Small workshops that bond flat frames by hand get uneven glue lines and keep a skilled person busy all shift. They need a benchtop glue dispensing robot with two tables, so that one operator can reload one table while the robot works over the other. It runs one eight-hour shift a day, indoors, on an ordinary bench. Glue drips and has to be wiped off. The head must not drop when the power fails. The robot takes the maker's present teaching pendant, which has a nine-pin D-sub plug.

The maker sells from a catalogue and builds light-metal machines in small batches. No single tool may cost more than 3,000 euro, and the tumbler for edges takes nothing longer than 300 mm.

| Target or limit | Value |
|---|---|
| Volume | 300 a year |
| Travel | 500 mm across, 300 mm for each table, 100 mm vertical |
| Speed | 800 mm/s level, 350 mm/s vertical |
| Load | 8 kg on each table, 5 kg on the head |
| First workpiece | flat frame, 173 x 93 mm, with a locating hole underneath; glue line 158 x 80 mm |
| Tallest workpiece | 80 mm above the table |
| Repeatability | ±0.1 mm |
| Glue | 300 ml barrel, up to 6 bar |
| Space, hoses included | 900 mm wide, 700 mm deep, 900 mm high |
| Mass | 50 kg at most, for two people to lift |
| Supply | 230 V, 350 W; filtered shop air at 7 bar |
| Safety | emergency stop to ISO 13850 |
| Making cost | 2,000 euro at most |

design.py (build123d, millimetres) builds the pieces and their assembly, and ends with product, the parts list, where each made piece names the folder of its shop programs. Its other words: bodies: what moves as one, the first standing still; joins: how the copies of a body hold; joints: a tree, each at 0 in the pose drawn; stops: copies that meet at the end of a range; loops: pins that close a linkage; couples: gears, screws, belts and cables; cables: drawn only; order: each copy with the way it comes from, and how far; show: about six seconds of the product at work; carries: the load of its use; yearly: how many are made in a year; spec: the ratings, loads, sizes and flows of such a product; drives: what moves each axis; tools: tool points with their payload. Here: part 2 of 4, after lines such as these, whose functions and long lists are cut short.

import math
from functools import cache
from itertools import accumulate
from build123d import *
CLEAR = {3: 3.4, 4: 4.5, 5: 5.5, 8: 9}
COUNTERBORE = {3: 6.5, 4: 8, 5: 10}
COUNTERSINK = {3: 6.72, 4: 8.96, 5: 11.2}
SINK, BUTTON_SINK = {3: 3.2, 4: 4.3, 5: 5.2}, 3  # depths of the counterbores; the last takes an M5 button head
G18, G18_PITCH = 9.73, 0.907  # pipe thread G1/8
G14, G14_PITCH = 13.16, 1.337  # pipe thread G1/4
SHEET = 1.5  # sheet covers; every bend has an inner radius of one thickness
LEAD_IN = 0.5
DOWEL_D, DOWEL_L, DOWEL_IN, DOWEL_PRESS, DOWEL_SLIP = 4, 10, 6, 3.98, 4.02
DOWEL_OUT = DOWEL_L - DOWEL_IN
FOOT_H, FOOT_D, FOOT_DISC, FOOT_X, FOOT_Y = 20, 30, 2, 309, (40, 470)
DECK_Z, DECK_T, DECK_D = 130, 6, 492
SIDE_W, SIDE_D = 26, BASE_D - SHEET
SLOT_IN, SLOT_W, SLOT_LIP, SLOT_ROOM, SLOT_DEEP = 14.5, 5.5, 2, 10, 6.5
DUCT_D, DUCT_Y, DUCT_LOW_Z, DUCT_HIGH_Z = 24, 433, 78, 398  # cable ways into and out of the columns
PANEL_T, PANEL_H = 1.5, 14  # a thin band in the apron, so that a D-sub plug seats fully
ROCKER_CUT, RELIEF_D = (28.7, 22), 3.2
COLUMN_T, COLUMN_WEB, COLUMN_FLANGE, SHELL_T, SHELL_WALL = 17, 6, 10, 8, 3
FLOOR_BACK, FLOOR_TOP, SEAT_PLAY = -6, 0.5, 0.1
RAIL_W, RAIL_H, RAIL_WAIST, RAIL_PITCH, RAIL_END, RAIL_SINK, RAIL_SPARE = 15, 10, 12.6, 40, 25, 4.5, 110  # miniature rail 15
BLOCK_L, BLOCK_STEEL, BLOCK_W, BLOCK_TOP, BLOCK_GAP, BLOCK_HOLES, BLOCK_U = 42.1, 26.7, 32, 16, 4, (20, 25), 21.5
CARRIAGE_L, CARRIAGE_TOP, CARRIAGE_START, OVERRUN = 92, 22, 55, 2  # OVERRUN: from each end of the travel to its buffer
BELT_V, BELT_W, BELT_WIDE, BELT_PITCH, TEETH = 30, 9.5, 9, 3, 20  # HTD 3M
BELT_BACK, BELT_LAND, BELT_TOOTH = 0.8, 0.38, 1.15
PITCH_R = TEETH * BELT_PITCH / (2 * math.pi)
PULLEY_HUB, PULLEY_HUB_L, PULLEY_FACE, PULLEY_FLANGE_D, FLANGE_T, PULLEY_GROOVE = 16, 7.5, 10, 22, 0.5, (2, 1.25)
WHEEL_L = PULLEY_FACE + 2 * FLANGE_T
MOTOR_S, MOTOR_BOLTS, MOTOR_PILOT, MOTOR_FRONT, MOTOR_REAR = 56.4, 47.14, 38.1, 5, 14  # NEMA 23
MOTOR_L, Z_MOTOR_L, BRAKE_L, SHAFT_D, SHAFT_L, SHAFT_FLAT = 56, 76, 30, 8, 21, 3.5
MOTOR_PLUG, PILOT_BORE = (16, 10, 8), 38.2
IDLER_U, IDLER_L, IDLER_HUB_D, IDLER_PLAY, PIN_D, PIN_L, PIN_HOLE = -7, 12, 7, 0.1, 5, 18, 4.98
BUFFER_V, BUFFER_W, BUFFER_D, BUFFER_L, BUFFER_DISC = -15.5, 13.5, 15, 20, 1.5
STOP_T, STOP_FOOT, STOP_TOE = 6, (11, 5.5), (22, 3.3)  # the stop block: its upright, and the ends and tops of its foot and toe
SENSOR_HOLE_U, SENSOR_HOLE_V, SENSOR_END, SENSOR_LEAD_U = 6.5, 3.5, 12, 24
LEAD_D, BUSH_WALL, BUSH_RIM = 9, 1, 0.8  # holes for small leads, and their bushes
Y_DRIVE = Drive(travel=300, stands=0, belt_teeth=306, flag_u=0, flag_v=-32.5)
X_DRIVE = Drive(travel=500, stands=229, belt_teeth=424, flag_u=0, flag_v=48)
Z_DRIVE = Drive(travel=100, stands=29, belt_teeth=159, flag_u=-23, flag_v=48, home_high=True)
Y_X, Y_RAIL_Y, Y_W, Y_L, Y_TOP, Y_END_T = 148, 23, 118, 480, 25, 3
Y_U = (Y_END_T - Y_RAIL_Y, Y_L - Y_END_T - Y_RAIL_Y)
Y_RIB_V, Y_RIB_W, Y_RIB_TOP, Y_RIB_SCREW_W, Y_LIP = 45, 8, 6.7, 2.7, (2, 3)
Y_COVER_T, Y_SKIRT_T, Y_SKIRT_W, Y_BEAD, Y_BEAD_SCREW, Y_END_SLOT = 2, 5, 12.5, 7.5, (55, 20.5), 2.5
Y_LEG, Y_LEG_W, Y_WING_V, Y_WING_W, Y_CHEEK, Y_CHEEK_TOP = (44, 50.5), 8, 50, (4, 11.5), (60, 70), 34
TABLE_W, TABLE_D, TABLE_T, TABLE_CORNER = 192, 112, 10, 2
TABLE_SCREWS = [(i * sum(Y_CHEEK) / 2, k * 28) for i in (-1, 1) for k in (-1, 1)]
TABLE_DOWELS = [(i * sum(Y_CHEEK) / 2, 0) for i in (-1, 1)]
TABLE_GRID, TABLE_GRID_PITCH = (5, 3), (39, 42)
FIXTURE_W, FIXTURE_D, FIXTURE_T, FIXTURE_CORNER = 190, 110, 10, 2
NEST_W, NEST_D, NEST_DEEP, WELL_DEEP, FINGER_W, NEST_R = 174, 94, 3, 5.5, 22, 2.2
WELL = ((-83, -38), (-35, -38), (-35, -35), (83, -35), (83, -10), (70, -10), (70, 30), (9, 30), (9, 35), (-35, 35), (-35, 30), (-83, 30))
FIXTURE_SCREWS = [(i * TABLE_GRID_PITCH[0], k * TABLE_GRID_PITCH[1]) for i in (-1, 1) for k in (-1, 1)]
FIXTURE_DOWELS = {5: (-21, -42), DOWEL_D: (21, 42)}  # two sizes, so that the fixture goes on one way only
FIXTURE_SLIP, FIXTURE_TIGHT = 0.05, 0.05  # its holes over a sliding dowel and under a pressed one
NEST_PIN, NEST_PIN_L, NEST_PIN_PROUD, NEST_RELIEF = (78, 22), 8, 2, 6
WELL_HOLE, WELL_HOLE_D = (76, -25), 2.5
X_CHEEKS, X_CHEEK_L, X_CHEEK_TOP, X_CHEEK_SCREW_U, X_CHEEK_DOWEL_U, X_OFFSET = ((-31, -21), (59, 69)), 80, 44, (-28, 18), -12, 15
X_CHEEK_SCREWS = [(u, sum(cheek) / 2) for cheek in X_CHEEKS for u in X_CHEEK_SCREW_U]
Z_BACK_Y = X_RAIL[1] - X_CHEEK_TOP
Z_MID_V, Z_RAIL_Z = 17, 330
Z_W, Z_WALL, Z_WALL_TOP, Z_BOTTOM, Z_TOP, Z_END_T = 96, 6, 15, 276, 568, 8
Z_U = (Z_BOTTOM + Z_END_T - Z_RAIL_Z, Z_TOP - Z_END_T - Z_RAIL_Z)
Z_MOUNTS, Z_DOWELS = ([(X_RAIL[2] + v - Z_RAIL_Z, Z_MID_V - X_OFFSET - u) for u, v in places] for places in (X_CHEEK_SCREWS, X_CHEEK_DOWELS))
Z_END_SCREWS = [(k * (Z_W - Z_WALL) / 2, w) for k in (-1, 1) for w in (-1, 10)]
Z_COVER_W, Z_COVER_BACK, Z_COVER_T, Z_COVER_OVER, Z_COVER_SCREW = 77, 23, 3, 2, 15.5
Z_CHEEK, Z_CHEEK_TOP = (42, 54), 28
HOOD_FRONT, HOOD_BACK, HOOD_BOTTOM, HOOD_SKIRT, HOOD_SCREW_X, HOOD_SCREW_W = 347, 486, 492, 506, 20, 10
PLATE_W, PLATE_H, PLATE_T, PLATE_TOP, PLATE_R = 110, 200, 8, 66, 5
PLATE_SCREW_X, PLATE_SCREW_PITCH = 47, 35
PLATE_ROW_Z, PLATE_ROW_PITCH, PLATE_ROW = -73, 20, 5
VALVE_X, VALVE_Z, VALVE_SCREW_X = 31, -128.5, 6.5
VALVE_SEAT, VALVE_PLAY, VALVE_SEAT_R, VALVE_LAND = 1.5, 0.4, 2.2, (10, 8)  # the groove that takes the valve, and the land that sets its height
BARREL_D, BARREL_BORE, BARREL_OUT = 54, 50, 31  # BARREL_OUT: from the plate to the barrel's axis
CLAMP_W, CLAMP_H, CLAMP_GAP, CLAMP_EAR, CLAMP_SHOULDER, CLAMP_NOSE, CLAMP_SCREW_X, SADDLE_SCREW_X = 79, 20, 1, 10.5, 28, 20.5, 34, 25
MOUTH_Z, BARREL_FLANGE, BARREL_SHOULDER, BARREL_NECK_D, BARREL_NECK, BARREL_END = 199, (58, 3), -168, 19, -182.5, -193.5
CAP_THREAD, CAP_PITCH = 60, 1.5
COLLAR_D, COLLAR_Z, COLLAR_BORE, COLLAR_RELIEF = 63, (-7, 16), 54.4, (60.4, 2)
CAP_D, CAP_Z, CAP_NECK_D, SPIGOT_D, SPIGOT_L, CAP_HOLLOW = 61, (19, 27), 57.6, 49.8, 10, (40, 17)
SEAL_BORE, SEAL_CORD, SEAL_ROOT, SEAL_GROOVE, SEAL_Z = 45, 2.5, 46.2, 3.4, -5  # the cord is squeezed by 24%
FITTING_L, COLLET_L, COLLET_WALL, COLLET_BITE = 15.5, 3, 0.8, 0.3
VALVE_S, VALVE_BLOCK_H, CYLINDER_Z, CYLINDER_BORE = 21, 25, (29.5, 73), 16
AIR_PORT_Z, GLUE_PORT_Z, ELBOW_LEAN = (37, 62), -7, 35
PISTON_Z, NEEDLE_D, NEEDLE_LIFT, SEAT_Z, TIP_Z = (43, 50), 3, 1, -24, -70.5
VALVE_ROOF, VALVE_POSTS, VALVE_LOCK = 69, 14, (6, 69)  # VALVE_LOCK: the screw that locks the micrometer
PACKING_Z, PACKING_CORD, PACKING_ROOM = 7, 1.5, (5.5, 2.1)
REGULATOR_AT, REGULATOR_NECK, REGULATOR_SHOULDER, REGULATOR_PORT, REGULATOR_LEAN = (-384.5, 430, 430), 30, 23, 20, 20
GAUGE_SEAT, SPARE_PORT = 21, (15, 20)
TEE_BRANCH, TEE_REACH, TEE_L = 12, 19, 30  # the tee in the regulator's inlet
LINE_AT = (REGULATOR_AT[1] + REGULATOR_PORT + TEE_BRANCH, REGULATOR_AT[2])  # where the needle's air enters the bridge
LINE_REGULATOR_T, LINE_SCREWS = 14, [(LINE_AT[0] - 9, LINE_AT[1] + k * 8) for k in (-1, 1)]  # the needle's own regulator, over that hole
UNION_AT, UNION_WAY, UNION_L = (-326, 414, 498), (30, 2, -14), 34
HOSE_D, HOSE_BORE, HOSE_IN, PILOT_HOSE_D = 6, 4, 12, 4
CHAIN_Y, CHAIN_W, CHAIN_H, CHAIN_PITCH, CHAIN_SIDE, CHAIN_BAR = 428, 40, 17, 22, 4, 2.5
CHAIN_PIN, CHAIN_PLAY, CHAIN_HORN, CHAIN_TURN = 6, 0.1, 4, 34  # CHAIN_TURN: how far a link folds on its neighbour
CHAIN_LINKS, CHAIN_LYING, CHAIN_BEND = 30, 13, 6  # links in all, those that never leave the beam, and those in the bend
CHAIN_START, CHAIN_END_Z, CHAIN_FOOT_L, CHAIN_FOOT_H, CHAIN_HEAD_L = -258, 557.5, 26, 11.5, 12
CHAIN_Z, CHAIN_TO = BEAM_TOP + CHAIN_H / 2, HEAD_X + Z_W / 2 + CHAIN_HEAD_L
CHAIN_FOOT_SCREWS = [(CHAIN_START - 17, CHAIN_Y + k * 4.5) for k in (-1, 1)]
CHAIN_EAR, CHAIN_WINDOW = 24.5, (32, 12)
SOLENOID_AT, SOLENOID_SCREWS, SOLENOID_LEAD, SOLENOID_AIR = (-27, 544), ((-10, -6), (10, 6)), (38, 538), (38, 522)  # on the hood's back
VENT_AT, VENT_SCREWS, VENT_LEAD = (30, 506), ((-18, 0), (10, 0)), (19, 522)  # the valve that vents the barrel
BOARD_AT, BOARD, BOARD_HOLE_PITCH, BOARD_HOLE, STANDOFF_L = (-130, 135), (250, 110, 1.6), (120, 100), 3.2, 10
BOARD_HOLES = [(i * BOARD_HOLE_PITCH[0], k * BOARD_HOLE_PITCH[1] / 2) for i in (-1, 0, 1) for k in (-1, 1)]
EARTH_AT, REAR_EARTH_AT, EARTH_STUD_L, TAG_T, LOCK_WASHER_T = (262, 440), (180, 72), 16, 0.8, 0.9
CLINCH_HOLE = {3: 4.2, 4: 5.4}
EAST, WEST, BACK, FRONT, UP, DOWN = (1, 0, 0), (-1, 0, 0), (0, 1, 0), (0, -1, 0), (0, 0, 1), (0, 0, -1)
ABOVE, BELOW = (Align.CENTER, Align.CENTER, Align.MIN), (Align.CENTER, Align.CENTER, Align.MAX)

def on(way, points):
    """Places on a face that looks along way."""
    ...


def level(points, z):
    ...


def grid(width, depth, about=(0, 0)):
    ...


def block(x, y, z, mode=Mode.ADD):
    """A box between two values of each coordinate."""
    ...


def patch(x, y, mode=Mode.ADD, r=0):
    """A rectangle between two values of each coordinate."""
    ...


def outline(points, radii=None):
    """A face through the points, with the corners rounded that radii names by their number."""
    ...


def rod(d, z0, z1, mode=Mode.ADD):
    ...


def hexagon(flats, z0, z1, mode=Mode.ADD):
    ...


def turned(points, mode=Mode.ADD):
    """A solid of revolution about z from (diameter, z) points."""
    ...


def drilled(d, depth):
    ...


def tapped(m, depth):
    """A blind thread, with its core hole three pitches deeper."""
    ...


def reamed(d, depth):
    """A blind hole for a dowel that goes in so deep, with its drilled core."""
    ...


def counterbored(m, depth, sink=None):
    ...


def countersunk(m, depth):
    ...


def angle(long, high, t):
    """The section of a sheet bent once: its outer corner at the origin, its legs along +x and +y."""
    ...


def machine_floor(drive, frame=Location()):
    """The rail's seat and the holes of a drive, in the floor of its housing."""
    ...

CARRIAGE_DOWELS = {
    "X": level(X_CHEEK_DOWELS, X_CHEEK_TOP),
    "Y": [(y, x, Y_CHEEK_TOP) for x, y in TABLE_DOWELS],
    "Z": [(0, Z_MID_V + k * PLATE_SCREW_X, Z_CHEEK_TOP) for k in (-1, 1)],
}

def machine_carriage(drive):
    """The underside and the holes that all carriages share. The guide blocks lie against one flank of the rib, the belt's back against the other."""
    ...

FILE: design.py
def y_cover_section():
    with BuildSketch() as section:
        patch((-Y_W / 2, Y_W / 2), (Y_SKIRT_W, Y_TOP), r=0.8)
        patch((Y_SKIRT_T - Y_W / 2, Y_W / 2 - Y_SKIRT_T), (Y_SKIRT_W - 1, Y_TOP - Y_COVER_T), Mode.SUBTRACT)
        with Locations(*[(k * Y_BEAD_SCREW[0], Y_BEAD_SCREW[1]) for k in (-1, 1)]):
            Circle(Y_BEAD / 2)
    return section.sketch


def make_y_cover():
    with BuildPart() as cover:
        extrude(Plane.YZ.offset(Y_U[0]) * y_cover_section(), Y_U[1] - Y_U[0])
        for u, way in zip(Y_U, (WEST, EAST)):
            with on(way, [(u, k * Y_BEAD_SCREW[0], Y_BEAD_SCREW[1]) for k in (-1, 1)]):
                tapped(3, 7)
    return cover.part


def make_y_end_plate():
    with BuildPart() as plate:
        with BuildSketch():
            patch((-Y_W / 2, Y_W / 2), (FLOOR_BACK + 0.3, Y_TOP), r=1)
            with Locations((0, Y_RIB_SCREW_W)), GridLocations(2 * Y_RIB_V, 0, 2, 1):
                Circle(CLEAR[4] / 2, mode=Mode.SUBTRACT)
            with Locations((0, Y_BEAD_SCREW[1])), GridLocations(2 * Y_BEAD_SCREW[0] - Y_END_SLOT, 0, 2, 1):
                SlotCenterToCenter(Y_END_SLOT, CLEAR[3], mode=Mode.SUBTRACT)
        extrude(amount=Y_END_T)
    return plate.part


def y_carriage_section():
    """A bridge over the guide blocks, whose wings pass under the cover's skirts and rise beside them."""
    with BuildSketch() as section:
        patch((-Y_LEG[1], Y_LEG[1]), (BLOCK_TOP, CARRIAGE_TOP))
        for side in (-1, 1):
            patch((side * Y_LEG[0], side * Y_LEG[1]), (Y_LEG_W, BLOCK_TOP))
            patch((side * Y_WING_V, side * Y_CHEEK[1]), Y_WING_W)
            patch((side * Y_CHEEK[0], side * Y_CHEEK[1]), (Y_WING_W[0], Y_CHEEK_TOP))
    return section.sketch


def make_y_carriage():
    with BuildPart() as carriage:
        extrude(Plane.YZ * y_carriage_section(), CARRIAGE_L / 2, both=True)
        machine_carriage(Y_DRIVE)
        with Locations(*[(y, x, Y_CHEEK_TOP) for x, y in TABLE_SCREWS]):
            tapped(5, 10)
        with Locations(*CARRIAGE_DOWELS["Y"]):
            reamed(DOWEL_PRESS, DOWEL_IN)
    return carriage.part


def make_table():
    with BuildPart() as table:
        Box(TABLE_W, TABLE_D, TABLE_T, align=ABOVE)
        chamfer(table.edges().filter_by(Axis.Z), TABLE_CORNER)
        with Locations((0, 0, TABLE_T)):
            with Locations(*TABLE_SCREWS):
                counterbored(5, TABLE_T)
            with GridLocations(*TABLE_GRID_PITCH, *TABLE_GRID):
                drilled(3, TABLE_T)
            with Locations(*TABLE_DOWELS):
                drilled(DOWEL_SLIP, TABLE_T)
            for d, place in FIXTURE_DOWELS.items():
                with Locations(place):
                    drilled(d + DOWEL_PRESS - DOWEL_D, TABLE_T)
    return table.part


NEST_RELIEFS = grid(NEST_W - NEST_RELIEF / 2, NEST_D - NEST_RELIEF / 2)


def well_outline():
    return outline(WELL, dict.fromkeys((0, 1, 3, 4, 6, 7, 8, 9, 11), NEST_R))


def make_fixture():
    """A nest for a flat frame, with a well under it and a way for the fingers."""
    ledge = FIXTURE_T - NEST_DEEP
    with BuildPart() as fixture:
        with BuildSketch():
            RectangleRounded(FIXTURE_W, FIXTURE_D, FIXTURE_CORNER)
        extrude(amount=FIXTURE_T)
        with BuildSketch(Plane.XY.offset(FIXTURE_T)):
            Rectangle(NEST_W, NEST_D)
            with Locations(*NEST_RELIEFS):
                Circle(NEST_RELIEF / 2)
        extrude(amount=-NEST_DEEP, mode=Mode.SUBTRACT)
        with BuildSketch(Plane.XY.offset(FIXTURE_T)):
            add(well_outline())
            Rectangle(FINGER_W, FIXTURE_D)
        extrude(amount=-WELL_DEEP, mode=Mode.SUBTRACT)
        with Locations(*level(FIXTURE_SCREWS, ledge)):
            counterbored(3, ledge)
        for d, place in FIXTURE_DOWELS.items():
            with Locations((*place, ledge)):
                drilled(d + FIXTURE_SLIP, ledge)
        with Locations((*NEST_PIN, ledge)):
            drilled(DOWEL_D - FIXTURE_TIGHT, ledge)
        with Locations((*WELL_HOLE, ledge)):
            drilled(WELL_HOLE_D, ledge)
    return fixture.part


# X carriage and Z module


def x_cheeks():
    """They reach out over and under the beam's cover."""
    with BuildSketch() as cheeks:
        for cheek in X_CHEEKS:
            patch((-X_CHEEK_L / 2, X_CHEEK_L / 2), cheek)
    return cheeks.sketch


def make_x_carriage():
    with BuildPart() as carriage:
        block((-CARRIAGE_L / 2, CARRIAGE_L / 2), (X_CHEEKS[0][0], X_CHEEKS[1][1]), (BLOCK_TOP, CARRIAGE_TOP))
        extrude(Plane.XY.offset(CARRIAGE_TOP) * x_cheeks(), X_CHEEK_TOP - CARRIAGE_TOP)
        machine_carriage(X_DRIVE)
        with Locations(*level(X_CHEEK_SCREWS, X_CHEEK_TOP)):
            tapped(5, 11)
        with Locations(*CARRIAGE_DOWELS["X"]):
            reamed(DOWEL_PRESS, DOWEL_IN)
    return carriage.part


def z_housing_section():
    with BuildSketch() as section:
        with Locations((Z_MID_V, 0)):
            patch((-Z_W / 2, Z_W / 2), (FLOOR_BACK, Z_WALL_TOP), r=0.6)
            patch((Z_WALL - Z_W / 2, Z_W / 2 - Z_WALL), (FLOOR_TOP, Z_WALL_TOP + 2), Mode.SUBTRACT, r=0.5)
    return section.sketch


def make_z_housing():
    with BuildPart() as housing:
        extrude(Plane.YZ.offset(Z_U[0]) * z_housing_section(), Z_U[1] - Z_U[0])
        machine_floor(Z_DRIVE)
        with Locations(*level(Z_MOUNTS, FLOOR_TOP)):
            counterbored(5, FLOOR_TOP - FLOOR_BACK, BUTTON_SINK)
        with Locations(*level(Z_DOWELS, FLOOR_TOP)):
            drilled(DOWEL_SLIP, FLOOR_TOP - FLOOR_BACK)
        for u, way in zip(Z_U, (WEST, EAST)):
            with on(way, [(u, Z_MID_V + v, w) for v, w in Z_END_SCREWS]):
                tapped(3, 8.5)
    return housing.part


def make_z_end_plate():
    """x across the housing, y out of its floor, z away from its end."""
    with BuildPart() as plate:
        with BuildSketch():
            patch((-Z_W / 2, Z_W / 2), (FLOOR_BACK, Z_COVER_BACK), r=0.6)
        extrude(amount=Z_END_T)
        with Locations(*level(Z_END_SCREWS, Z_END_T)):
            drilled(CLEAR[3], Z_END_T)
        with Locations(*[(k * HOOD_SCREW_X, HOOD_SCREW_W, Z_END_T) for k in (-1, 1)]):
            drilled(4, Z_END_T)
        with on(BACK, [(k * Z_COVER_SCREW, Z_COVER_BACK, Z_END_T / 2) for k in (-1, 1)]):
            tapped(3, 6.5)
    return plate.part


Z_COVER_SCREWS = [(k * Z_COVER_SCREW, z) for k in (-1, 1) for z in (Z_BOTTOM + Z_END_T / 2, Z_TOP - Z_END_T / 2)]


def z_cover_blank():
    with BuildPart() as cover:
        with BuildSketch():
            patch((-Z_COVER_W / 2, Z_COVER_W / 2), (Z_BOTTOM, Z_TOP + Z_COVER_OVER), r=1)
        extrude(amount=Z_COVER_T)
    return cover.part


def make_z_cover():
    """The tool plate passes over its screws."""
    with BuildPart() as cover:
        add(z_cover_blank())
        with Locations(*level(Z_COVER_SCREWS, Z_COVER_T)):
            countersunk(3, Z_COVER_T)
    return cover.part


def z_carriage_section():
    with BuildSketch() as section:
        with Locations((Z_MID_V, 0)):
            patch((-Z_CHEEK[1], Z_CHEEK[1]), (BLOCK_TOP, CARRIAGE_TOP))
            for side in (-1, 1):
                patch((side * Z_CHEEK[0], side * Z_CHEEK[1]), (BLOCK_TOP, Z_CHEEK_TOP))
    return section.sketch


def make_z_carriage():
    with BuildPart() as carriage:
        extrude(Plane.YZ * z_carriage_section(), CARRIAGE_L / 2, both=True)
        machine_carriage(Z_DRIVE)
        with Locations(*level(grid(PLATE_SCREW_PITCH, 2 * PLATE_SCREW_X, (0, Z_MID_V)), Z_CHEEK_TOP)):
            drilled(5, Z_CHEEK_TOP - BLOCK_TOP)
        with Locations(*CARRIAGE_DOWELS["Z"]):
            reamed(DOWEL_PRESS, DOWEL_IN)
    return carriage.part


HOOD_SCREW_Y = Z_BACK_Y + FLOOR_BACK - HOOD_SCREW_W
HOOD_BACK_NUTS = [(a + x, b - z) for (a, b), screws in ((SOLENOID_AT, SOLENOID_SCREWS), (VENT_AT, VENT_SCREWS)) for x, z in screws]
HOOD_SIDE_NUTS = [(CHAIN_Y + k * CHAIN_EAR, CHAIN_END_Z) for k in (-1, 1)]
HOOD_BUSHES = [SOLENOID_LEAD, SOLENOID_AIR, VENT_LEAD, VENT_AT]


def make_hood():
    """It covers the Z motor and carries the chain's moving end, the needle's solenoid valve and the barrel's vent valve."""
    top, flat, high = Z_TOP + SHEET, Z_W / 2 - 2 * SHEET, Z_TOP + SHEET - HOOD_BOTTOM
    bend_y = HOOD_BACK - 2 * SHEET
    with BuildPart() as hood:
        block((-flat, flat), (HOOD_FRONT, bend_y), (Z_TOP, top))
        extrude(Plane((0, HOOD_BACK, top), FRONT, EAST) * angle(4 * SHEET, high, SHEET), flat, both=True)
        extrude(Plane((Z_W / 2, bend_y, top), WEST, FRONT) * angle(4 * SHEET, top - HOOD_SKIRT, SHEET), bend_y - Z_BACK_Y - 0.5)
        mirror(about=Plane.YZ)
        block((-Z_W / 2, -flat + 4), (HOOD_FRONT, Z_BACK_Y + 0.5), (Z_TOP, top), Mode.SUBTRACT)
        block((Z_W / 2, flat - 4), (HOOD_FRONT, Z_BACK_Y + 0.5), (Z_TOP, top), Mode.SUBTRACT)
        with Locations(*[(k * HOOD_SCREW_X, HOOD_SCREW_Y, top) for k in (-1, 1)]):
            drilled(CLEAR[4], SHEET)
        with on(BACK, [(x, HOOD_BACK, z) for x, z in HOOD_BACK_NUTS]):
            drilled(CLINCH_HOLE[3], SHEET)
        with on(BACK, [(x, HOOD_BACK, z) for x, z in HOOD_BUSHES]):
            drilled(LEAD_D, SHEET)
        with on(EAST, [(Z_W / 2, y, z) for y, z in HOOD_SIDE_NUTS]):
            drilled(CLINCH_HOLE[3], SHEET)
        with BuildSketch(Plane.YZ.offset(Z_W / 2)):
            with Locations((CHAIN_Y, CHAIN_END_Z)):
                RectangleRounded(*CHAIN_WINDOW, 2)
        extrude(amount=-SHEET, mode=Mode.SUBTRACT)
    return hood.part


# Tool plate, barrel clamp and cap

CLAMP_Z = PLATE_TOP - CLAMP_H / 2


def valve_seat():
    """The valve is pushed against this groove's right flank, and its fluid block up against the land; the left flank stands clear."""
    half, land = VALVE_S / 2, VALVE_BLOCK_H / 2
    with BuildSketch() as seat:
        with Locations((VALVE_X, VALVE_Z)):
            patch((-half - VALVE_PLAY, half), (-land - VALVE_SEAT_R, CYLINDER_Z[1] + VALVE_SEAT_R), r=VALVE_SEAT_R)
            patch((-VALVE_LAND[0] / 2, VALVE_LAND[0] / 2), (land, land + VALVE_LAND[1]), Mode.SUBTRACT)
    return seat.sketch


def make_tool_plate():
    """Drawn lying: its front is z = 0, and y is up."""
    with BuildPart() as plate:
        with BuildSketch():
            patch((-PLATE_W / 2, PLATE_W / 2), (PLATE_TOP - PLATE_H, PLATE_TOP), r=PLATE_R)
        extrude(amount=-PLATE_T)
        extrude(valve_seat(), -VALVE_SEAT, mode=Mode.SUBTRACT)
        with GridLocations(2 * PLATE_SCREW_X, PLATE_SCREW_PITCH, 2, 4):
            counterbored(5, PLATE_T)
        with Locations((0, PLATE_ROW_Z)), GridLocations(0, PLATE_ROW_PITCH, 1, PLATE_ROW):
            drilled(4, PLATE_T)
        with Locations((0, VALVE_Z), (VALVE_X, VALVE_Z)), GridLocations(2 * VALVE_SCREW_X, 0, 2, 1):
            drilled(3, PLATE_T)
        with on(DOWN, [(k * SADDLE_SCREW_X, CLAMP_Z, -PLATE_T) for k in (-1, 1)]):
            countersunk(4, PLATE_T)
        with on(DOWN, [(k * PLATE_SCREW_X, 0, -PLATE_T) for k in (-1, 1)]):
            reamed(DOWEL_SLIP, DOWEL_OUT)
    return plate.part


def make_barrel_saddle():
    """The barrel's axis is z; the tool plate lies at +y."""
    with BuildPart() as saddle:
        with BuildSketch():
            patch((-CLAMP_W / 2, CLAMP_W / 2), (CLAMP_GAP / 2, BARREL_OUT))
            Circle(BARREL_D / 2, mode=Mode.SUBTRACT)
        extrude(amount=CLAMP_H / 2, both=True)
        with on(FRONT, [(k * CLAMP_SCREW_X, CLAMP_GAP / 2, 0) for k in (-1, 1)]):
            tapped(4, 11)
        with on(BACK, [(k * SADDLE_SCREW_X, BARREL_OUT, 0) for k in (-1, 1)]):
            tapped(4, 9.5)
    return saddle.part


def make_barrel_clamp():
    ear = -CLAMP_GAP / 2 - CLAMP_EAR
    half = [(CLAMP_W / 2, -CLAMP_GAP / 2), (CLAMP_W / 2, ear), (CLAMP_SHOULDER, ear), (CLAMP_NOSE, -BARREL_OUT)]
    with BuildPart() as clamp:
        with BuildSketch():
            add(outline(half + [(-x, y) for x, y in half[::-1]], {2: 4.2, 5: 4.2}))
            Circle(BARREL_D / 2, mode=Mode.SUBTRACT)
        extrude(amount=CLAMP_H / 2, both=True)
        with on(FRONT, [(k * CLAMP_SCREW_X, ear - 1, 0) for k in (-1, 1)]):
            drilled(COUNTERBORE[4], SINK[4] + 1)
            drilled(CLEAR[4], CLAMP_EAR + 1)
    return clamp.part


def make_barrel_collar():
    """A ring nut that draws the barrel's flange up to the cap."""
    low, high = COLLAR_Z
    seat = -BARREL_FLANGE[1]
    with BuildPart() as collar:
        rod(COLLAR_D, low, high)
        chamfer(collar.edges().filter_by(GeomType.CIRCLE), LEAD_IN)
        rod(COLLAR_BORE, low, seat, Mode.SUBTRACT)
        rod(COLLAR_RELIEF[0], seat, COLLAR_RELIEF[1], Mode.SUBTRACT)
        rod(CAP_THREAD, seat, high, Mode.SUBTRACT)
    return collar.part


def make_barrel_cap():
    with BuildPart() as cap:
        rod(CAP_D, *CAP_Z)
        chamfer(cap.edges().sort_by(Axis.Z)[-1], 1)
        rod(CAP_NECK_D, COLLAR_Z[1], CAP_Z[0])
        turned([(0, COLLAR_Z[1]), (CAP_THREAD, COLLAR_Z[1]), (CAP_THREAD, 1), (CAP_THREAD - 2, 0), (SPIGOT_D, 0), (SPIGOT_D, 1 - SPIGOT_L), (SPIGOT_D - 2, -SPIGOT_L), (0, -SPIGOT_L)])
        groove = SEAL_Z - SEAL_GROOVE / 2, SEAL_Z + SEAL_GROOVE / 2
        turned([(SEAL_ROOT, groove[0]), (CAP_D, groove[0]), (CAP_D, groove[1]), (SEAL_ROOT, groove[1])], Mode.SUBTRACT)
        rod(CAP_HOLLOW[0], -SPIGOT_L, CAP_HOLLOW[1], Mode.SUBTRACT)
        rod(G18, 0, CAP_Z[1], Mode.SUBTRACT)
    return cap.part


def make_controller_board():
    with BuildPart() as board:
        with BuildSketch():
            Rectangle(*BOARD[:2])
            with Locations(*BOARD_HOLES):
                Circle(BOARD_HOLE / 2, mode=Mode.SUBTRACT)
        extrude(amount=BOARD[2])
    return board.part


# Bought: fasteners

KEY = {3: 2.5, 4: 3, 5: 4}


@cache
def make_cap_screw(m, length):  # ISO 4762
    with BuildPart() as screw:
        rod({3: 5.5, 4: 7, 5: 8.5}[m], 0, m)
        chamfer(screw.edges().sort_by(Axis.Z)[-1], m / 10)
        rod(m, -length, 0)
        hexagon(KEY[m], 0.45 * m, m, Mode.SUBTRACT)
    return screw.part


@cache
def make_button_screw(m, length):  # ISO 7380
    r, high = 0.95 * m, 0.55 * m
    with BuildPart() as screw:
        with BuildSketch(Plane.XZ):
            with BuildLine():
                Polyline((0.4 * r, high), (0, high), (0, -length), (m / 2, -length), (m / 2, 0), (r, 0), (r, 0.15 * high))
                RadiusArc((r, 0.15 * high), (0.4 * r, high), -1.2 * r)
            make_face()
        revolve(axis=Axis.Z)
        hexagon({3: 2, 4: 2.5, 5: 3}[m], 0.35 * high, high, Mode.SUBTRACT)
    return screw.part


@cache
def make_flat_screw(m, length):  # ISO 10642
    with BuildPart() as screw:
        turned([(0, 0), (COUNTERSINK[m], 0), (m, (m - COUNTERSINK[m]) / 2), (m, -length), (0, -length)])
        hexagon({3: 2, 4: 2.5, 5: 3}[m], -0.44 * m, 0, Mode.SUBTRACT)
    return screw.part


@cache
def make_set_screw(m, length):  # ISO 4026
    with BuildPart() as screw:
        rod(m, -length, 0)
        chamfer(screw.edges().sort_by(Axis.Z)[0], 0.12 * m)
        hexagon(m / 2, -0.39 * length, 0, Mode.SUBTRACT)
    return screw.part


NUT_H = {3: 2.4, 4: 3.2}


@cache
def make_nut(m):  # ISO 4032
    with BuildPart() as nut:
        hexagon({3: 5.5, 4: 7}[m], 0, NUT_H[m])
        rod(m, 0, NUT_H[m], Mode.SUBTRACT)
    return nut.part


@cache
def make_lock_nut():  # ISO 10511 M4
    with BuildPart() as nut:
        hexagon(7, 0, NUT_H[4])
        rod(6.6, NUT_H[4], 5)
        rod(4, 0, 5, Mode.SUBTRACT)
    return nut.part


@cache
def make_clinch_nut(m):
    with BuildPart() as nut:
        rod({3: 6.3, 4: 7.9}[m], 0, m / 2)
        rod(CLINCH_HOLE[m], -0.9, 0)
        rod(m, -1, m, Mode.SUBTRACT)
    return nut.part


@cache
def make_sleeve(outer, bore, length):
    """Standoffs, hubs and discs."""
    with BuildPart() as sleeve:
        rod(outer, 0, length)
        rod(bore, 0, length, Mode.SUBTRACT)
    return sleeve.part


def make_earth_stud():
    with BuildPart() as stud:
        rod(4, 0, EARTH_STUD_L)
        chamfer(stud.edges().sort_by(Axis.Z)[-1], 0.45)
    return stud.part


@cache
def make_lock_washer():  # DIN 6798 A
    with BuildPart() as washer:
        rod(8, 0, LOCK_WASHER_T)
        rod(4.3, 0, LOCK_WASHER_T, Mode.SUBTRACT)
        with PolarLocations(4, 11):
            Box(1.6, 0.4, LOCK_WASHER_T, align=ABOVE, mode=Mode.SUBTRACT)
    return washer.part


BUSHES = {  # hole and length
    "Cable bush": (LEAD_D, FLOOR_TOP - FLOOR_BACK), "Deck bush": (LEAD_D, FLOOR_TOP - FLOOR_BACK + DECK_T), "Hood bush": (LEAD_D, SHEET),
    "Cover bush": (LEAD_D, SHELL_WALL), "Web bush": (LEAD_D, COLUMN_WEB), "Column bush": (DUCT_D, COLUMN_WEB), "Base bush": (DUCT_D, COLUMN_WEB + SIDE_W),
}


@cache
def make_cable_bush(hole, length):
    """Its rim lies on z = 0."""
    with BuildPart() as bush:
        rod(hole + 2 * BUSH_WALL, 0, BUSH_RIM)
        rod(hole, -length, 0)
        rod(hole - 2 * BUSH_WALL, -length, BUSH_RIM, Mode.SUBTRACT)
    return bush.part


@cache
def make_dowel(d, length):  # ISO 2338
    with BuildPart() as dowel:
        rod(d, 0, length)
        chamfer(dowel.edges().filter_by(GeomType.CIRCLE), d / 10)
    return dowel.part


def make_foot():
    with BuildPart() as foot:
        turned([(0, -FOOT_DISC), (FOOT_D, -FOOT_DISC), (FOOT_D - 5, -FOOT_H), (0, -FOOT_H)])
    return foot.part


def make_foot_stud():
    """The rubber is bonded to its disc, which draws up under the side member."""
    with BuildPart() as stud:
        rod(FOOT_D, -FOOT_DISC, 0)
        rod(8, 0, 20)
    return stud.part


def make_slot_strip():
    with BuildPart() as strip:
        with BuildSketch(Plane.XZ):
            half = [(SLOT_W / 2, -0.3), (SLOT_W / 2, -SLOT_LIP), (SLOT_W / 2 + 0.4, -SLOT_LIP), (SLOT_W / 2 - 0.2, -SLOT_DEEP)]
            add(outline(half + [(-x, z) for x, z in half[::-1]]))
            patch((1 - SLOT_W / 2, SLOT_W / 2 - 1), (-SLOT_DEEP, -1.3), Mode.SUBTRACT)
        extrude(amount=1 - DECK_D)
    return strip.part


# Bought: guides, motors, belts and switches of the drives


def rail_section(play):
    w, n, h = RAIL_W / 2 + play, RAIL_WAIST / 2 + play, RAIL_H
    half = [(w, -play), (w, 0.45 * h), (n, 0.58 * h), (n, 0.68 * h), (w, 0.8 * h), (w, 0.95 * h + play), (w - 0.5, h + play)]
    return Plane.YZ * outline(half + [(-v, z) for v, z in half[::-1]])


def make_rail(drive):
    with BuildPart() as rail:
        extrude(rail_section(0), drive.rail_l)
        with Locations(*level(drive.rail_holes, RAIL_H)):
            drilled(3.5, RAIL_H)
            drilled(6, RAIL_SINK)
    return rail.part


@cache
def make_guide_block():
    with BuildPart() as guide:
        block((-BLOCK_STEEL / 2, BLOCK_STEEL / 2), (-BLOCK_W / 2, BLOCK_W / 2), (BLOCK_GAP, BLOCK_TOP))
        block((-BLOCK_L / 2, BLOCK_L / 2), (0.5 - BLOCK_W / 2, BLOCK_W / 2 - 0.5), (BLOCK_GAP, BLOCK_TOP - 0.6))  # end caps with wipers
        extrude(rail_section(0.05), BLOCK_L, both=True, mode=Mode.SUBTRACT)
        with Locations(*level(grid(*BLOCK_HOLES), BLOCK_TOP)):
            drilled(3, 4)
    return guide.part

def motor_section(fluted=True):
    with BuildSketch() as section:
        Rectangle(MOTOR_S, MOTOR_S)
        chamfer(section.vertices(), 4)
        if fluted:
            with PolarLocations(MOTOR_BOLTS / math.sqrt(2) + 10, 4, 45):
                SlotCenterToCenter(20, 9.6, mode=Mode.SUBTRACT)
    return section.sketch


def make_motor_caps(length):
    """The flange lies on z = 0; the socket with its keyed plug sits on the rear cap at -y."""
    with BuildPart() as caps:
        extrude(motor_section(False), -MOTOR_FRONT)
        turned([(0, 0), (MOTOR_PILOT, 0), (MOTOR_PILOT, 1.6 - LEAD_IN), (MOTOR_PILOT - 2 * LEAD_IN, 1.6), (0, 1.6)])
        with Locations(*grid(MOTOR_BOLTS, MOTOR_BOLTS)):
            drilled(5.1, MOTOR_FRONT)
        extrude(Plane.XY.offset(-length) * motor_section(), MOTOR_REAR)
        rod(SHAFT_D + 0.1, 2 - length, 2, Mode.SUBTRACT)
    return caps.part


def make_motor_stator(length):
    with BuildPart() as stator:
        extrude(Plane.XY.offset(MOTOR_REAR - length) * motor_section(), length - MOTOR_FRONT - MOTOR_REAR)
        rod(35.4, -length, 0, Mode.SUBTRACT)
    return stator.part


def make_motor_rotor(length):
    with BuildPart() as rotor:
        rod(SHAFT_D, 3 - length, SHAFT_L)
        chamfer(rotor.edges().sort_by(Axis.Z)[-1], LEAD_IN)
        rod(35, MOTOR_REAR - length + 0.2, -MOTOR_FRONT - 0.2)
        block((-SHAFT_D, SHAFT_D), (SHAFT_FLAT, SHAFT_D), (2, SHAFT_L), Mode.SUBTRACT)
    return rotor.part


def plug_z(length):
    return MOTOR_REAR / 2 - length


def make_motor_plug():
    wide, out, high = MOTOR_PLUG
    with BuildPart() as plug:
        block((-wide / 2, wide / 2), (-out, 0), (-high / 2, high / 2))
        block((-2, 2), (-out, -2), (high / 2, high / 2 + 1.2))  # key and latch
    return plug.part


def make_brake():
    with BuildPart() as brake:
        rod(47, -BRAKE_L, 0)
        chamfer(brake.edges().sort_by(Axis.Z)[0], 1.5)
        block((-5, 5), (-MOTOR_S / 2, -20), (-20, -10))
    return brake.part


def toothed_rim(z):
    """Teeth between two flanges, from z upward."""
    root, (groove, deep) = 2 * (PITCH_R - BELT_LAND), PULLEY_GROOVE
    with BuildSketch(Plane.XY.offset(z)) as teeth:
        Circle(root / 2)
        with PolarLocations(root / 2, TEETH, -90):
            SlotOverall(2 * deep, groove, mode=Mode.SUBTRACT)
    extrude(teeth.sketch, WHEEL_L)
    rod(PULLEY_FLANGE_D, z, z + FLANGE_T)
    rod(PULLEY_FLANGE_D, z + WHEEL_L - FLANGE_T, z + WHEEL_L)


def make_pulley():
    with BuildPart() as pulley:
        rod(PULLEY_HUB, 0, PULLEY_HUB_L)
        toothed_rim(PULLEY_HUB_L)
        rod(SHAFT_D, 0, PULLEY_HUB_L + WHEEL_L, Mode.SUBTRACT)
        for way in (EAST, BACK):
            with on(way, [(way[0] * PULLEY_HUB / 2, way[1] * PULLEY_HUB / 2, PULLEY_HUB_L / 2)]):
                drilled(3, PULLEY_HUB / 2)
    return pulley.part


def make_idler():
    """With the outer rings of its two ball bearings; their inner rings are its hub."""
    with BuildPart() as idler:
        toothed_rim(-WHEEL_L / 2)
        rod(IDLER_HUB_D + IDLER_PLAY, -WHEEL_L, WHEEL_L, Mode.SUBTRACT)
    return idler.part


def make_buffer():
    with BuildPart() as buffer:
        rod(BUFFER_D, BUFFER_DISC, BUFFER_L)
        fillet(buffer.edges().sort_by(Axis.Z)[-1], 1.5)
    return buffer.part


def make_buffer_stud():
    """The buffer is bonded to its disc."""
    with BuildPart() as stud:
        rod(BUFFER_D, 0, BUFFER_DISC)
        rod(4, -STOP_T, 0)
    return stud.part


def make_belt(drive):
    """The idler turns about the origin, the motor's pulley at x = span."""

    def point(s, inward):
        r, turn = PITCH_R - inward, math.pi * PITCH_R
        s %= 2 * (drive.span + turn)
        side, s = (1, s) if s < drive.span + turn else (-1, s - drive.span - turn)
        a = max(s - drive.span, 0) / PITCH_R
        return drive.span / 2 + side * (min(s, drive.span) - drive.span / 2 + r * math.sin(a)), -side * r * math.cos(a), 0

    tooth = ((-0.95, BELT_LAND), (-0.4, BELT_LAND + BELT_TOOTH), (0.4, BELT_LAND + BELT_TOOTH), (0.95, BELT_LAND))
    teeth = Wire.make_polygon([point(drive.belt_phase + k * BELT_PITCH + s, inward) for k in range(drive.belt_teeth) for s, inward in tooth])
    with BuildSketch() as back:
        with Locations((drive.span / 2, 0)):
            SlotCenterToCenter(drive.span, 2 * (PITCH_R + BELT_BACK))
    with BuildPart() as belt:
        extrude(Plane.XY.offset(-BELT_WIDE / 2) * Face(back.face().outer_wire(), [teeth]), BELT_WIDE, dir=UP, clean=False)
    return belt.part


def make_home_sensor():
    with BuildPart() as sensor:
        block((-3, SENSOR_END), (-6.5, 6.5), (0, 3))
        block((-3, 3), (-6.5, 6.5), (3, 11))
        block((-3, 3), (-2.5, 2.5), (4, 11), Mode.SUBTRACT)
        block((SENSOR_END - 2.5, SENSOR_END), (-3, 3), (3, 5))  # its plug
        with Locations((SENSOR_HOLE_U, 0, 3)), GridLocations(0, 2 * SENSOR_HOLE_V, 1, 2):
            drilled(3.2, 3)
    return sensor.part


# Bought: drag chain


def chain_pins(turns):
    """The chain's pins in x and z, from the foot on, when each link is turned so far on the one before it."""
    pins = [(CHAIN_START, CHAIN_Z)]
    for way in map(math.radians, accumulate(turns)):
        pins.append((pins[-1][0] + CHAIN_PITCH * math.cos(way), pins[-1][1] + CHAIN_PITCH * math.sin(way)))
    return pins


def chain_turns(x):
    """Those turns with the head moved by x: the bend rolls half as far, and tightens until the last pin meets the head's bracket."""
    start, turn = CHAIN_LINKS - 2 * CHAIN_BEND, 180 / CHAIN_BEND
    for _ in range(100):
        turns = [turn * max(0, min(k + 1, start + CHAIN_BEND) - max(k, start)) for k in range(CHAIN_LINKS)]
        end = chain_pins(turns)[-1]
        start += (CHAIN_TO + x - end[0]) / (3 * CHAIN_PITCH)
        turn += (end[1] - CHAIN_END_Z) / (2 * CHAIN_PITCH)
    return turns


CHAIN_TURNS = chain_turns(0)
CHAIN_INNER, CHAIN_MID = CHAIN_W / 2 - CHAIN_SIDE, (CHAIN_W - CHAIN_SIDE) / 2


def chain_discs(x, d, y, mode=Mode.ADD):
    """A disc about the pin at x in each side of the chain, between two distances from its middle."""
    with on(BACK, [(x, 0, 0)]):
        for side in (-1, 1):
            rod(d, side * y[0], side * y[1], mode)


def chain_room(x, way, y):
    """Room for the neighbour's cheeks."""
    chain_discs(x, CHAIN_H + 4 * CHAIN_PLAY, y, Mode.SUBTRACT)
    for side in (-1, 1):
        block((x, x + way * CHAIN_HORN), (side * y[0], side * y[1]), (-CHAIN_H, CHAIN_H), Mode.SUBTRACT)


def chain_eyes(x):
    """Outer cheeks, which snap over the pins of the link before."""
    chain_discs(x, CHAIN_H, (CHAIN_MID + CHAIN_PLAY, CHAIN_W / 2))
    chain_room(x, 1, (CHAIN_INNER - CHAIN_PLAY, CHAIN_MID + CHAIN_PLAY))
    chain_discs(x, CHAIN_PIN + CHAIN_PLAY, (CHAIN_MID, CHAIN_W / 2), Mode.SUBTRACT)


def chain_trunnions(x):
    """Inner cheeks with their pins."""
    chain_room(x, -1, (CHAIN_MID, CHAIN_W / 2))
    chain_discs(x, CHAIN_H, (CHAIN_INNER, CHAIN_MID))
    chain_discs(x, CHAIN_PIN, (CHAIN_MID, CHAIN_W / 2))


def make_chain_link():
    """Its lower cross bar butts on the next link's when the chain is straight, its upper one when it is folded."""
    half, gap = CHAIN_H / 2, CHAIN_H / 2 * math.tan(math.radians(CHAIN_TURN / 2))
    with BuildPart() as link:
        block((0, CHAIN_PITCH), (-CHAIN_W / 2, CHAIN_W / 2), (-half, half))
        block((0, CHAIN_PITCH), (-CHAIN_INNER, CHAIN_INNER), (CHAIN_BAR - half, half), Mode.SUBTRACT)
        block((gap, CHAIN_PITCH - gap), (-CHAIN_INNER, CHAIN_INNER), (half - CHAIN_BAR, half))
        chain_eyes(0)
        chain_trunnions(CHAIN_PITCH)
    return link.part


def make_chain_foot():
    """The chain's first pin lies at the origin."""
    half = CHAIN_H / 2
    with BuildPart() as foot:
        block((-CHAIN_FOOT_L, 0), (-CHAIN_W / 2, CHAIN_W / 2), (-half, CHAIN_FOOT_H - half))
        block((-CHAIN_FOOT_L, 0), (-CHAIN_INNER, CHAIN_INNER), (CHAIN_BAR - half, half), Mode.SUBTRACT)
        chain_trunnions(0)
        with Locations(*[(x - CHAIN_START, y - CHAIN_Y, CHAIN_BAR - half) for x, y in CHAIN_FOOT_SCREWS]):
            countersunk(3, CHAIN_BAR)
    return foot.part


def make_chain_head():
    """The chain's last pin lies at the origin, the hood at +x."""
    half, plate = CHAIN_H / 2, (CHAIN_HEAD_L - CHAIN_BAR, CHAIN_HEAD_L)
    with BuildPart() as head:
        block((0, CHAIN_HEAD_L), (-CHAIN_W / 2, CHAIN_W / 2), (-half, half))
        block((0, plate[0]), (-CHAIN_INNER, CHAIN_INNER), (-half, half), Mode.SUBTRACT)
        block(plate, (-CHAIN_EAR - 4, CHAIN_EAR + 4), (-half, half))
        block(plate, (-CHAIN_WINDOW[0] / 2, CHAIN_WINDOW[0] / 2), (-CHAIN_WINDOW[1] / 2, CHAIN_WINDOW[1] / 2), Mode.SUBTRACT)
        chain_eyes(0)
        with on(WEST, [(plate[0], k * CHAIN_EAR, 0) for k in (-1, 1)]):
            drilled(CLEAR[3], CHAIN_BAR)
    return head.part


# Bought: barrel, valve and air fittings


def make_barrel():
    flange_d, flange_t = BARREL_FLANGE
    outside = [(flange_d, 0), (flange_d, -flange_t), (BARREL_D, -flange_t), (BARREL_D, BARREL_SHOULDER - 6), (BARREL_NECK_D, BARREL_NECK - 1), (BARREL_NECK_D, BARREL_END)]
    inside = [(G18, BARREL_END), (G18, BARREL_NECK + 0.5), (BARREL_BORE, BARREL_SHOULDER - 4.5), (BARREL_BORE, 0)]
    with BuildPart() as barrel:
        revolve(Plane.XZ * outline([(d / 2, z) for d, z in outside + inside], {3: 12, 4: 2, 8: 10}), Axis.Z)
    return barrel.part


def make_follower():
    with BuildPart() as follower:
        turned([(0, -6), (20, -6), (BARREL_BORE, 0), (BARREL_BORE, 12), (BARREL_BORE - 3, 12), (BARREL_BORE - 3, 1.5), (20, -4), (0, -4)])
    return follower.part


def make_o_ring(bore, cord):
    with BuildPart() as seal:
        Torus((bore + cord) / 2, cord / 2)
    return seal.part


def make_valve_block():
    """The fluid block, with its gland nut and the posts that carry the cylinder."""
    top = VALVE_BLOCK_H / 2
    with BuildPart() as body:
        Box(VALVE_S, VALVE_S, VALVE_BLOCK_H)
        with GridLocations(VALVE_POSTS, VALVE_POSTS, 2, 2):
            rod(3, top, CYLINDER_Z[0] + 4)
        hexagon(8, top, top + 7)
        rod(NEEDLE_D + 0.06, -top, top + 7, Mode.SUBTRACT)
        rod(5, -top, 3, Mode.SUBTRACT)
        rod(8, -top, 2.2 - top, Mode.SUBTRACT)
        rod(PACKING_ROOM[0], PACKING_Z - PACKING_ROOM[1] / 2, PACKING_Z + PACKING_ROOM[1] / 2, Mode.SUBTRACT)
        with on(FRONT, [(k * VALVE_SCREW_X, -VALVE_S / 2, 0) for k in (-1, 1)]):
            drilled(CLEAR[3], VALVE_S)
            drilled(5.8, 2)
        with on(EAST, [(VALVE_S / 2, 0, GLUE_PORT_Z)]):
            drilled(6, 6)
            drilled(3.5, VALVE_S / 2)
    return body.part


def make_valve_cylinder():
    low, high = CYLINDER_Z
    with BuildPart() as cylinder:
        block((-VALVE_S / 2, VALVE_S / 2), (-VALVE_S / 2, VALVE_S / 2), CYLINDER_Z)
        chamfer(cylinder.edges().filter_by(Axis.Z), 0.8)
        rod(CYLINDER_BORE - 4, low + 4, VALVE_ROOF, Mode.SUBTRACT)
        rod(CYLINDER_BORE, PISTON_Z[0] - 2, PISTON_Z[1] + 6, Mode.SUBTRACT)
        rod(NEEDLE_D + 0.06, low, high, Mode.SUBTRACT)
        rod(5, VALVE_ROOF, high, Mode.SUBTRACT)
        with GridLocations(VALVE_POSTS, VALVE_POSTS, 2, 2):
            rod(3, low, low + 4, Mode.SUBTRACT)
        with on(EAST, [(VALVE_S / 2, 0, z) for z in AIR_PORT_Z]):
            drilled(5, 4)
            drilled(2.5, VALVE_S / 2)
        with on(FRONT, [(VALVE_LOCK[0], -VALVE_S / 2, VALVE_LOCK[1])]):
            drilled(3, 4)
    return cylinder.part


def make_valve_lock():
    with BuildPart() as screw:
        rod(3, -4, 0.5)
        chamfer(screw.edges().sort_by(Axis.Z)[-1], 0.3)
        hexagon(1.5, -1.5, 0.5, Mode.SUBTRACT)
    return screw.part


def make_valve_micrometer():
    """Its spindle limits the needle's lift."""
    z, stop = CYLINDER_Z[1], PISTON_Z[1] + NEEDLE_LIFT
    with BuildPart() as micrometer:
        turned([(0, stop), (5, stop), (5, z), (13, z), (13, z + 3.5), (9.5, z + 3.5), (9.5, z + 12), (11, z + 12), (13, z + 16), (13, z + 22), (11.5, z + 22), (11.5, z + 28),
                (13.2, z + 28.5), (13.2, z + 40), (12, z + 41), (5.5, z + 41), (5.5, z + 44.5), (0, z + 44.5)])
        with Locations((0, 0, z + 14)), PolarLocations(6.2, 10):
            Box(1.2, 0.3, 4, mode=Mode.SUBTRACT)  # the thimble's ticks
    return micrometer.part


def make_valve_nozzle():
    top = 2.2 - VALVE_BLOCK_H / 2
    with BuildPart() as nozzle:
        turned([(0, top), (8, top), (8, -25), (7.5, -25), (7.5, -33), (5.5, -35), (3, -35), (3, -40), (0, -40)])
        hexagon(10.5, -24, -16)
        turned([(0, top), (5, top), (5, SEAT_Z + 2.5), (1.4, SEAT_Z + 0.7), (1.4, -40), (0, -40)], Mode.SUBTRACT)
    return nozzle.part


def make_valve_tip():
    with BuildPart() as tip:
        turned([(1.4, -40), (3, -40), (3, -35), (5, -35), (2.8, TIP_Z + 10), (1.3, TIP_Z + 10), (1.3, TIP_Z), (0.9, TIP_Z)])
    return tip.part


def make_valve_needle():
    with BuildPart() as needle:
        turned([(0, SEAT_Z), (NEEDLE_D, SEAT_Z + NEEDLE_D / 2), (NEEDLE_D, PISTON_Z[0]), (0, PISTON_Z[0])])
        rod(CYLINDER_BORE - 0.06, *PISTON_Z)
    return needle.part


@cache
def make_straight_fitting(thread, flats):
    with BuildPart() as fitting:
        hexagon(flats, 0, FITTING_L - 5)
        rod(thread, -6, 0)
        rod(4.5, -6, FITTING_L, Mode.SUBTRACT)
        rod(HOSE_D, 1, FITTING_L, Mode.SUBTRACT)
        rod(HOSE_D + 2 * COLLET_WALL, FITTING_L - 5 - COLLET_L, FITTING_L, Mode.SUBTRACT)
    return fitting.part


@cache
def make_release_ring(tube):
    """The blue ring of a push-in fitting, with the collet that grips the tube; its top is z = 0."""
    with BuildPart() as ring:
        rod(tube + 7, -2.2, 0)
        chamfer(ring.edges().sort_by(Axis.Z)[-1], 0.6)
        rod(tube + 3, -5, -2.2)
        rod(tube + 2 * COLLET_WALL, -5 - COLLET_L, -5)
        rod(tube - COLLET_BITE, -5 - COLLET_L, 0, Mode.SUBTRACT)
        rod(tube, -5, 0, Mode.SUBTRACT)
    return ring.part


AIR_ELBOW = dict(thread=5, tube=4, d=10, high=7, reach=18.5, throttle=True)
GLUE_ELBOW = dict(thread=6, tube=6, d=13, high=10, reach=21)
SUPPLY_ELBOW = dict(thread=G14, tube=6, d=13, high=11, reach=21)


def make_elbow(thread, tube, d, high, reach, throttle=False):
    """It seats on z = 0; the tube goes in from +x."""
    with BuildPart() as elbow:
        rod(d, 1.5, high + d / 2)
        fillet(elbow.edges().sort_by(Axis.Z)[-1], 2)
        hexagon(thread + 3.5, 0, 1.5)
        rod(thread, -3.5, 0)
        with on(EAST, [(0, 0, high)]):
            rod(d - 0.6, 0, reach - 5)
            rod(tube, 0, reach, Mode.SUBTRACT)
            rod(tube + 2 * COLLET_WALL, reach - 5 - COLLET_L, reach, Mode.SUBTRACT)
        rod(tube - 1.5, -4, high, Mode.SUBTRACT)
        if throttle:
            rod(3, high + d / 2 - 2.5, high + d / 2, Mode.SUBTRACT)
    return elbow.part


def make_throttle():
    """The knurled screw and lock nut on an air elbow."""
    with BuildPart() as throttle:
        rod(6, 1.5, 4)
        with PolarLocations(3.1, 18):
            rod(0.7, 1.5, 4, Mode.SUBTRACT)
        hexagon(6, 0, 1.2)
        rod(3, -2.5, 1.5)
    return throttle.part


def make_inlet_tee():
    """It seats on z = 0. The shop's air comes in along its axis, and the needle's leaves toward +x."""
    with BuildPart() as tee:
        hexagon(16, 0, 5)
        rod(G14, -6, 0)
        rod(12.5, 5, TEE_L - 5)
        with on(EAST, [(0, 0, TEE_BRANCH)]):
            rod(9.5, 0, TEE_REACH - 5)
            rod(PILOT_HOSE_D, 0, TEE_REACH, Mode.SUBTRACT)
            rod(PILOT_HOSE_D + 2 * COLLET_WALL, TEE_REACH - 5 - COLLET_L, TEE_REACH, Mode.SUBTRACT)
        rod(4.5, -6, TEE_L, Mode.SUBTRACT)
        rod(HOSE_D, TEE_L - 14, TEE_L, Mode.SUBTRACT)
        rod(HOSE_D + 2 * COLLET_WALL, TEE_L - 5 - COLLET_L, TEE_L, Mode.SUBTRACT)
    return tee.part


def make_union():
    with BuildPart() as union:
        turned([(HOSE_D, -5), (12.5, -5), (12.5, -14), (10, -16), (10, 10 - UNION_L), (12.5, 8 - UNION_L), (12.5, -UNION_L), (HOSE_D, -UNION_L)])
        for z in (-5 - COLLET_L, -UNION_L):
            rod(HOSE_D + 2 * COLLET_WALL, z, z + COLLET_L, Mode.SUBTRACT)
        with on(BACK, [(6.2, 0, -UNION_L / 2 - 3)]):  # its mounting eye
            rod(5.5, -3, 3)
            rod(2.4, -3, 3, Mode.SUBTRACT)
    return union.part


def make_hose(start, through, end):
    """A tube between the mouths of two push-in fittings."""
    (a, out), (b, back) = [(mouth.position, mouth.z_axis.direction) for mouth in (start, end)]
    with BuildPart() as hose:
        with BuildLine():
            Line(a - out * HOSE_IN, a)
            Spline(a, *through, b, tangents=(out, -back))
            Line(b, b - back * HOSE_IN)
        with BuildSketch(Plane(a - out * HOSE_IN, z_dir=out)):
            Circle(HOSE_D / 2)
            Circle(HOSE_BORE / 2, mode=Mode.SUBTRACT)
        sweep()
    return hose.part


def make_regulator_body():
    """The ports lie along y, the gauge's along -x, at z = 0."""
    with BuildPart() as body:
        rod(36, -22, REGULATOR_SHOULDER)
        rod(REGULATOR_NECK, REGULATOR_SHOULDER, 34)
        rod(14, 34, 42)
        rod(27, -29, -22)
        rod(12, -29, -24, Mode.SUBTRACT)
        Box(24, 2 * REGULATOR_PORT, 24)
        with on(WEST, [(0, 0, 0)]):
            rod(17, 0, GAUGE_SEAT)
            rod(G18, GAUGE_SEAT - 8, GAUGE_SEAT, Mode.SUBTRACT)
        with on(EAST, [(0, 0, 0)]):  # the spare gauge port, with its plug
            rod(SPARE_PORT[0], 0, SPARE_PORT[1])
            hexagon(5, SPARE_PORT[1] - 3, SPARE_PORT[1], Mode.SUBTRACT)
        for way in (FRONT, BACK):
            with on(way, [(0, way[1] * REGULATOR_PORT, 0)]):
                drilled(G14, 9)
    return body.part


def make_regulator_knob():
    with BuildPart() as knob:
        turned([(0, 42), (14, 42), (14, 34), (21, 34), (21, 41), (25.5, 47), (25.5, 62), (23, 64), (0, 64)])
        with Locations((0, 0, 56)), PolarLocations(14.2, 8):
            Cylinder(2.6, 20, mode=Mode.SUBTRACT)
    return knob.part


def make_ring_nut(outer, bore, high):
    with BuildPart() as nut:
        rod(outer, 0, high)
        with PolarLocations(outer / 2 + 0.4, 12):
            rod(2.4, 0, high, Mode.SUBTRACT)
        rod(bore, 0, high, Mode.SUBTRACT)
    return nut.part


def make_regulator_bowl():
    section = [(17, -22), (17, -35), (15.5, -35), (15.5, -74), (3, -74), (3, -72), (13.5, -72), (13.5, -22)]
    with BuildPart() as bowl:
        revolve(Plane.XZ * outline(section, {3: 7, 6: 5}), Axis.Z)
        with PolarLocations(16.6, 12):
            rod(2, -35, -22)  # ribs for the fingers
    return bowl.part


def make_regulator_filter():
    with BuildPart() as element:
        turned([(8, -24), (12, -24), (12, -29), (18, -29), (18, -39), (12, -41), (12, -43), (0, -43), (0, -38), (8, -38)])
    return element.part


def make_regulator_drain():
    with BuildPart() as drain:
        turned([(0, -70), (6, -70), (6, -74), (12, -74), (12, -78), (7, -79), (7, -83), (3.5, -83), (3.5, -91), (0, -91)])
    return drain.part


def make_gauge():
    """Its stem stands on z = 0."""
    with BuildPart() as gauge:
        rod(38, 13, 38)
        fillet(gauge.edges().filter_by(GeomType.CIRCLE), 2)
        hexagon(11, 0, 13)
        rod(G18, -6, 0)
        rod(33, 35, 38, Mode.SUBTRACT)
    return gauge.part


def make_gauge_dial():
    with BuildPart() as dial:
        rod(33, 35, 36)
        with Locations((0, 0, 36)):
            with PolarLocations(13.5, 11, -45, 297):
                Box(3, 0.5, 0.4, mode=Mode.SUBTRACT)
            Box(1, 13, 0.5, align=(Align.CENTER, Align.MIN, Align.MIN))
    return dial.part


def make_needle_regulator():
    """It lies on z = 0. Air enters along x, from its +x end, and leaves below; the spring's cap is sealed."""
    with BuildPart() as regulator:
        block((-12, 12), (-14, 8), (0, LINE_REGULATOR_T))
        with on(WEST, [(-12, 0, 7)]):
            rod(13, 0, 18)  # the spring's cap
        with on(EAST, [(12, 0, 7)]):
            rod(8, 0, 3)
            rod(4.2, -6, 3, Mode.SUBTRACT)
        rod(4.2, 0, 5, Mode.SUBTRACT)
        with Locations(*[(z - LINE_AT[1], y - LINE_AT[0], LINE_REGULATOR_T) for y, z in LINE_SCREWS]):
            drilled(3.2, LINE_REGULATOR_T)
    return regulator.part


def make_solenoid_valve():
    """It lies on z = 0; its two outlets look along -y, its silencers along +y and its inlet along +z."""
    with BuildPart() as valve:
        block((-17, 17), (-12, 12), (0, 15))
        with on(EAST, [(17, 0, 7.5)]):
            rod(8, 0, 30)  # the core tube
        with on(FRONT, [(k * 5.5, -12, 7.5) for k in (-1, 1)]):
            rod(8, 0, 3)
            rod(4.2, -6, 3, Mode.SUBTRACT)
        with on(BACK, [(k * 12, 12, 7.5) for k in (-1, 1)]):
            rod(7, 0, 6)
        rod(8, 15, 18)
        rod(4.2, 9, 18, Mode.SUBTRACT)
        with Locations(*level(SOLENOID_SCREWS, 15)):
            drilled(3.2, 15)
    return valve.part


def make_solenoid_coil():
    with BuildPart() as coil:
        block((17, 58), (-11, 11), (0, 15))
        block((58, 71), (0, 11), (2, 13))  # its plug
        with on(EAST, [(17, 0, 7.5)]):
            rod(8, 0, 30, Mode.SUBTRACT)
    return coil.part


def make_vent_valve():
    """Air enters from below z = 0 and leaves along +z; without current the valve shuts it off and lets the barrel's out at the silencer."""
    with BuildPart() as valve:
        block((-23, 13), (-10, 10), (0, 15))
        with on(WEST, [(-23, 0, 7.5)]):
            rod(8, 0, 22)  # the core tube
        with on(EAST, [(13, 0, 7.5)]):
            rod(7, 0, 4)
        rod(6.2, 0, 5, Mode.SUBTRACT)
        with Locations((-8, 0, 15)):
            rod(11, 0, 3)
            rod(6.2, -5, 3, Mode.SUBTRACT)
        with Locations(*level(VENT_SCREWS, 15)):
            drilled(3.2, 15)
    return valve.part


def make_vent_coil():
    with BuildPart() as coil:
        block((-53, -23), (-11, 10), (0, 15))
        block((-32, -5), (-21, -11), (2, 13))  # its plug
        with on(WEST, [(-23, 0, 7.5)]):
            rod(8, 0, 22, Mode.SUBTRACT)
    return coil.part


# Bought: panel controls and electrics


def make_push_button():
    with BuildPart() as body:
        turned([(0, -3), (14.2, -3), (14.2, 0), (15.2, 0), (15.2, 2), (19, 2), (22, 0.5), (22, 0), (19, 0), (19, -16), (17, -16), (17, -30), (0, -30)])
        with Locations((0, 0, -30)), GridLocations(4.75, 0, 2, 1):
            Box(0.5, 2.8, 7, align=BELOW)
    return body.part


def make_button_face():
    with BuildPart() as face:
        rod(14.2, -3, 2.3)
        fillet(face.edges().sort_by(Axis.Z)[-1], 0.4)
    return face.part


def make_button_nut():
    with BuildPart() as nut:
        hexagon(22, 0, 3)
        rod(19, 0, 3, Mode.SUBTRACT)
    return nut.part


STOP_DISC = 0.8


def make_stop_body():
    with BuildPart() as body:
        rod(20, 0, 5)
        rod(16, -9.5, 0)
    return body.part


def make_stop_head():
    with BuildPart() as head:
        rod(30, 9.5, 19.5)
        fillet(head.edges().sort_by(Axis.Z)[-1], 3)
        rod(13, 5, 9.5)
    return head.part


def make_stop_contacts():
    with BuildPart() as contacts:
        block((-9, 9), (-9, 9), (-28, -9.5))
        with Locations(*level(grid(8.8, 8.8), -28)):
            Box(2.8, 0.5, 6, align=BELOW)
    return contacts.part


def make_rocker_housing():
    with BuildPart() as housing:
        with BuildSketch():
            RectangleRounded(31, 26, 1)
        extrude(amount=2.2)
        block((-14.1, 14.1), (-10.85, 10.85), (-17, 0))
        barb = outline([(14, -PANEL_T), (ROCKER_CUT[0] / 2 + 0.5, -PANEL_T), (14, -11)])
        for side in (Plane.XZ, Plane(Vector(), WEST, BACK)):
            extrude(side * barb, 4, both=True)
        block((-11.2, 11.2), (-9.2, 9.2), (-4, 2.2), Mode.SUBTRACT)
        with Locations(*level(grid(10, 11), -17)):
            Box(0.8, 6.3, 9, align=BELOW)
    return housing.part


def make_rocker():
    with BuildPart() as rocker:
        extrude(Plane.XZ * outline([(-11, -4), (11, -4), (11, 2), (0, 2.8), (-9.5, 7), (-11, 3)]), 9, both=True)
    return rocker.part
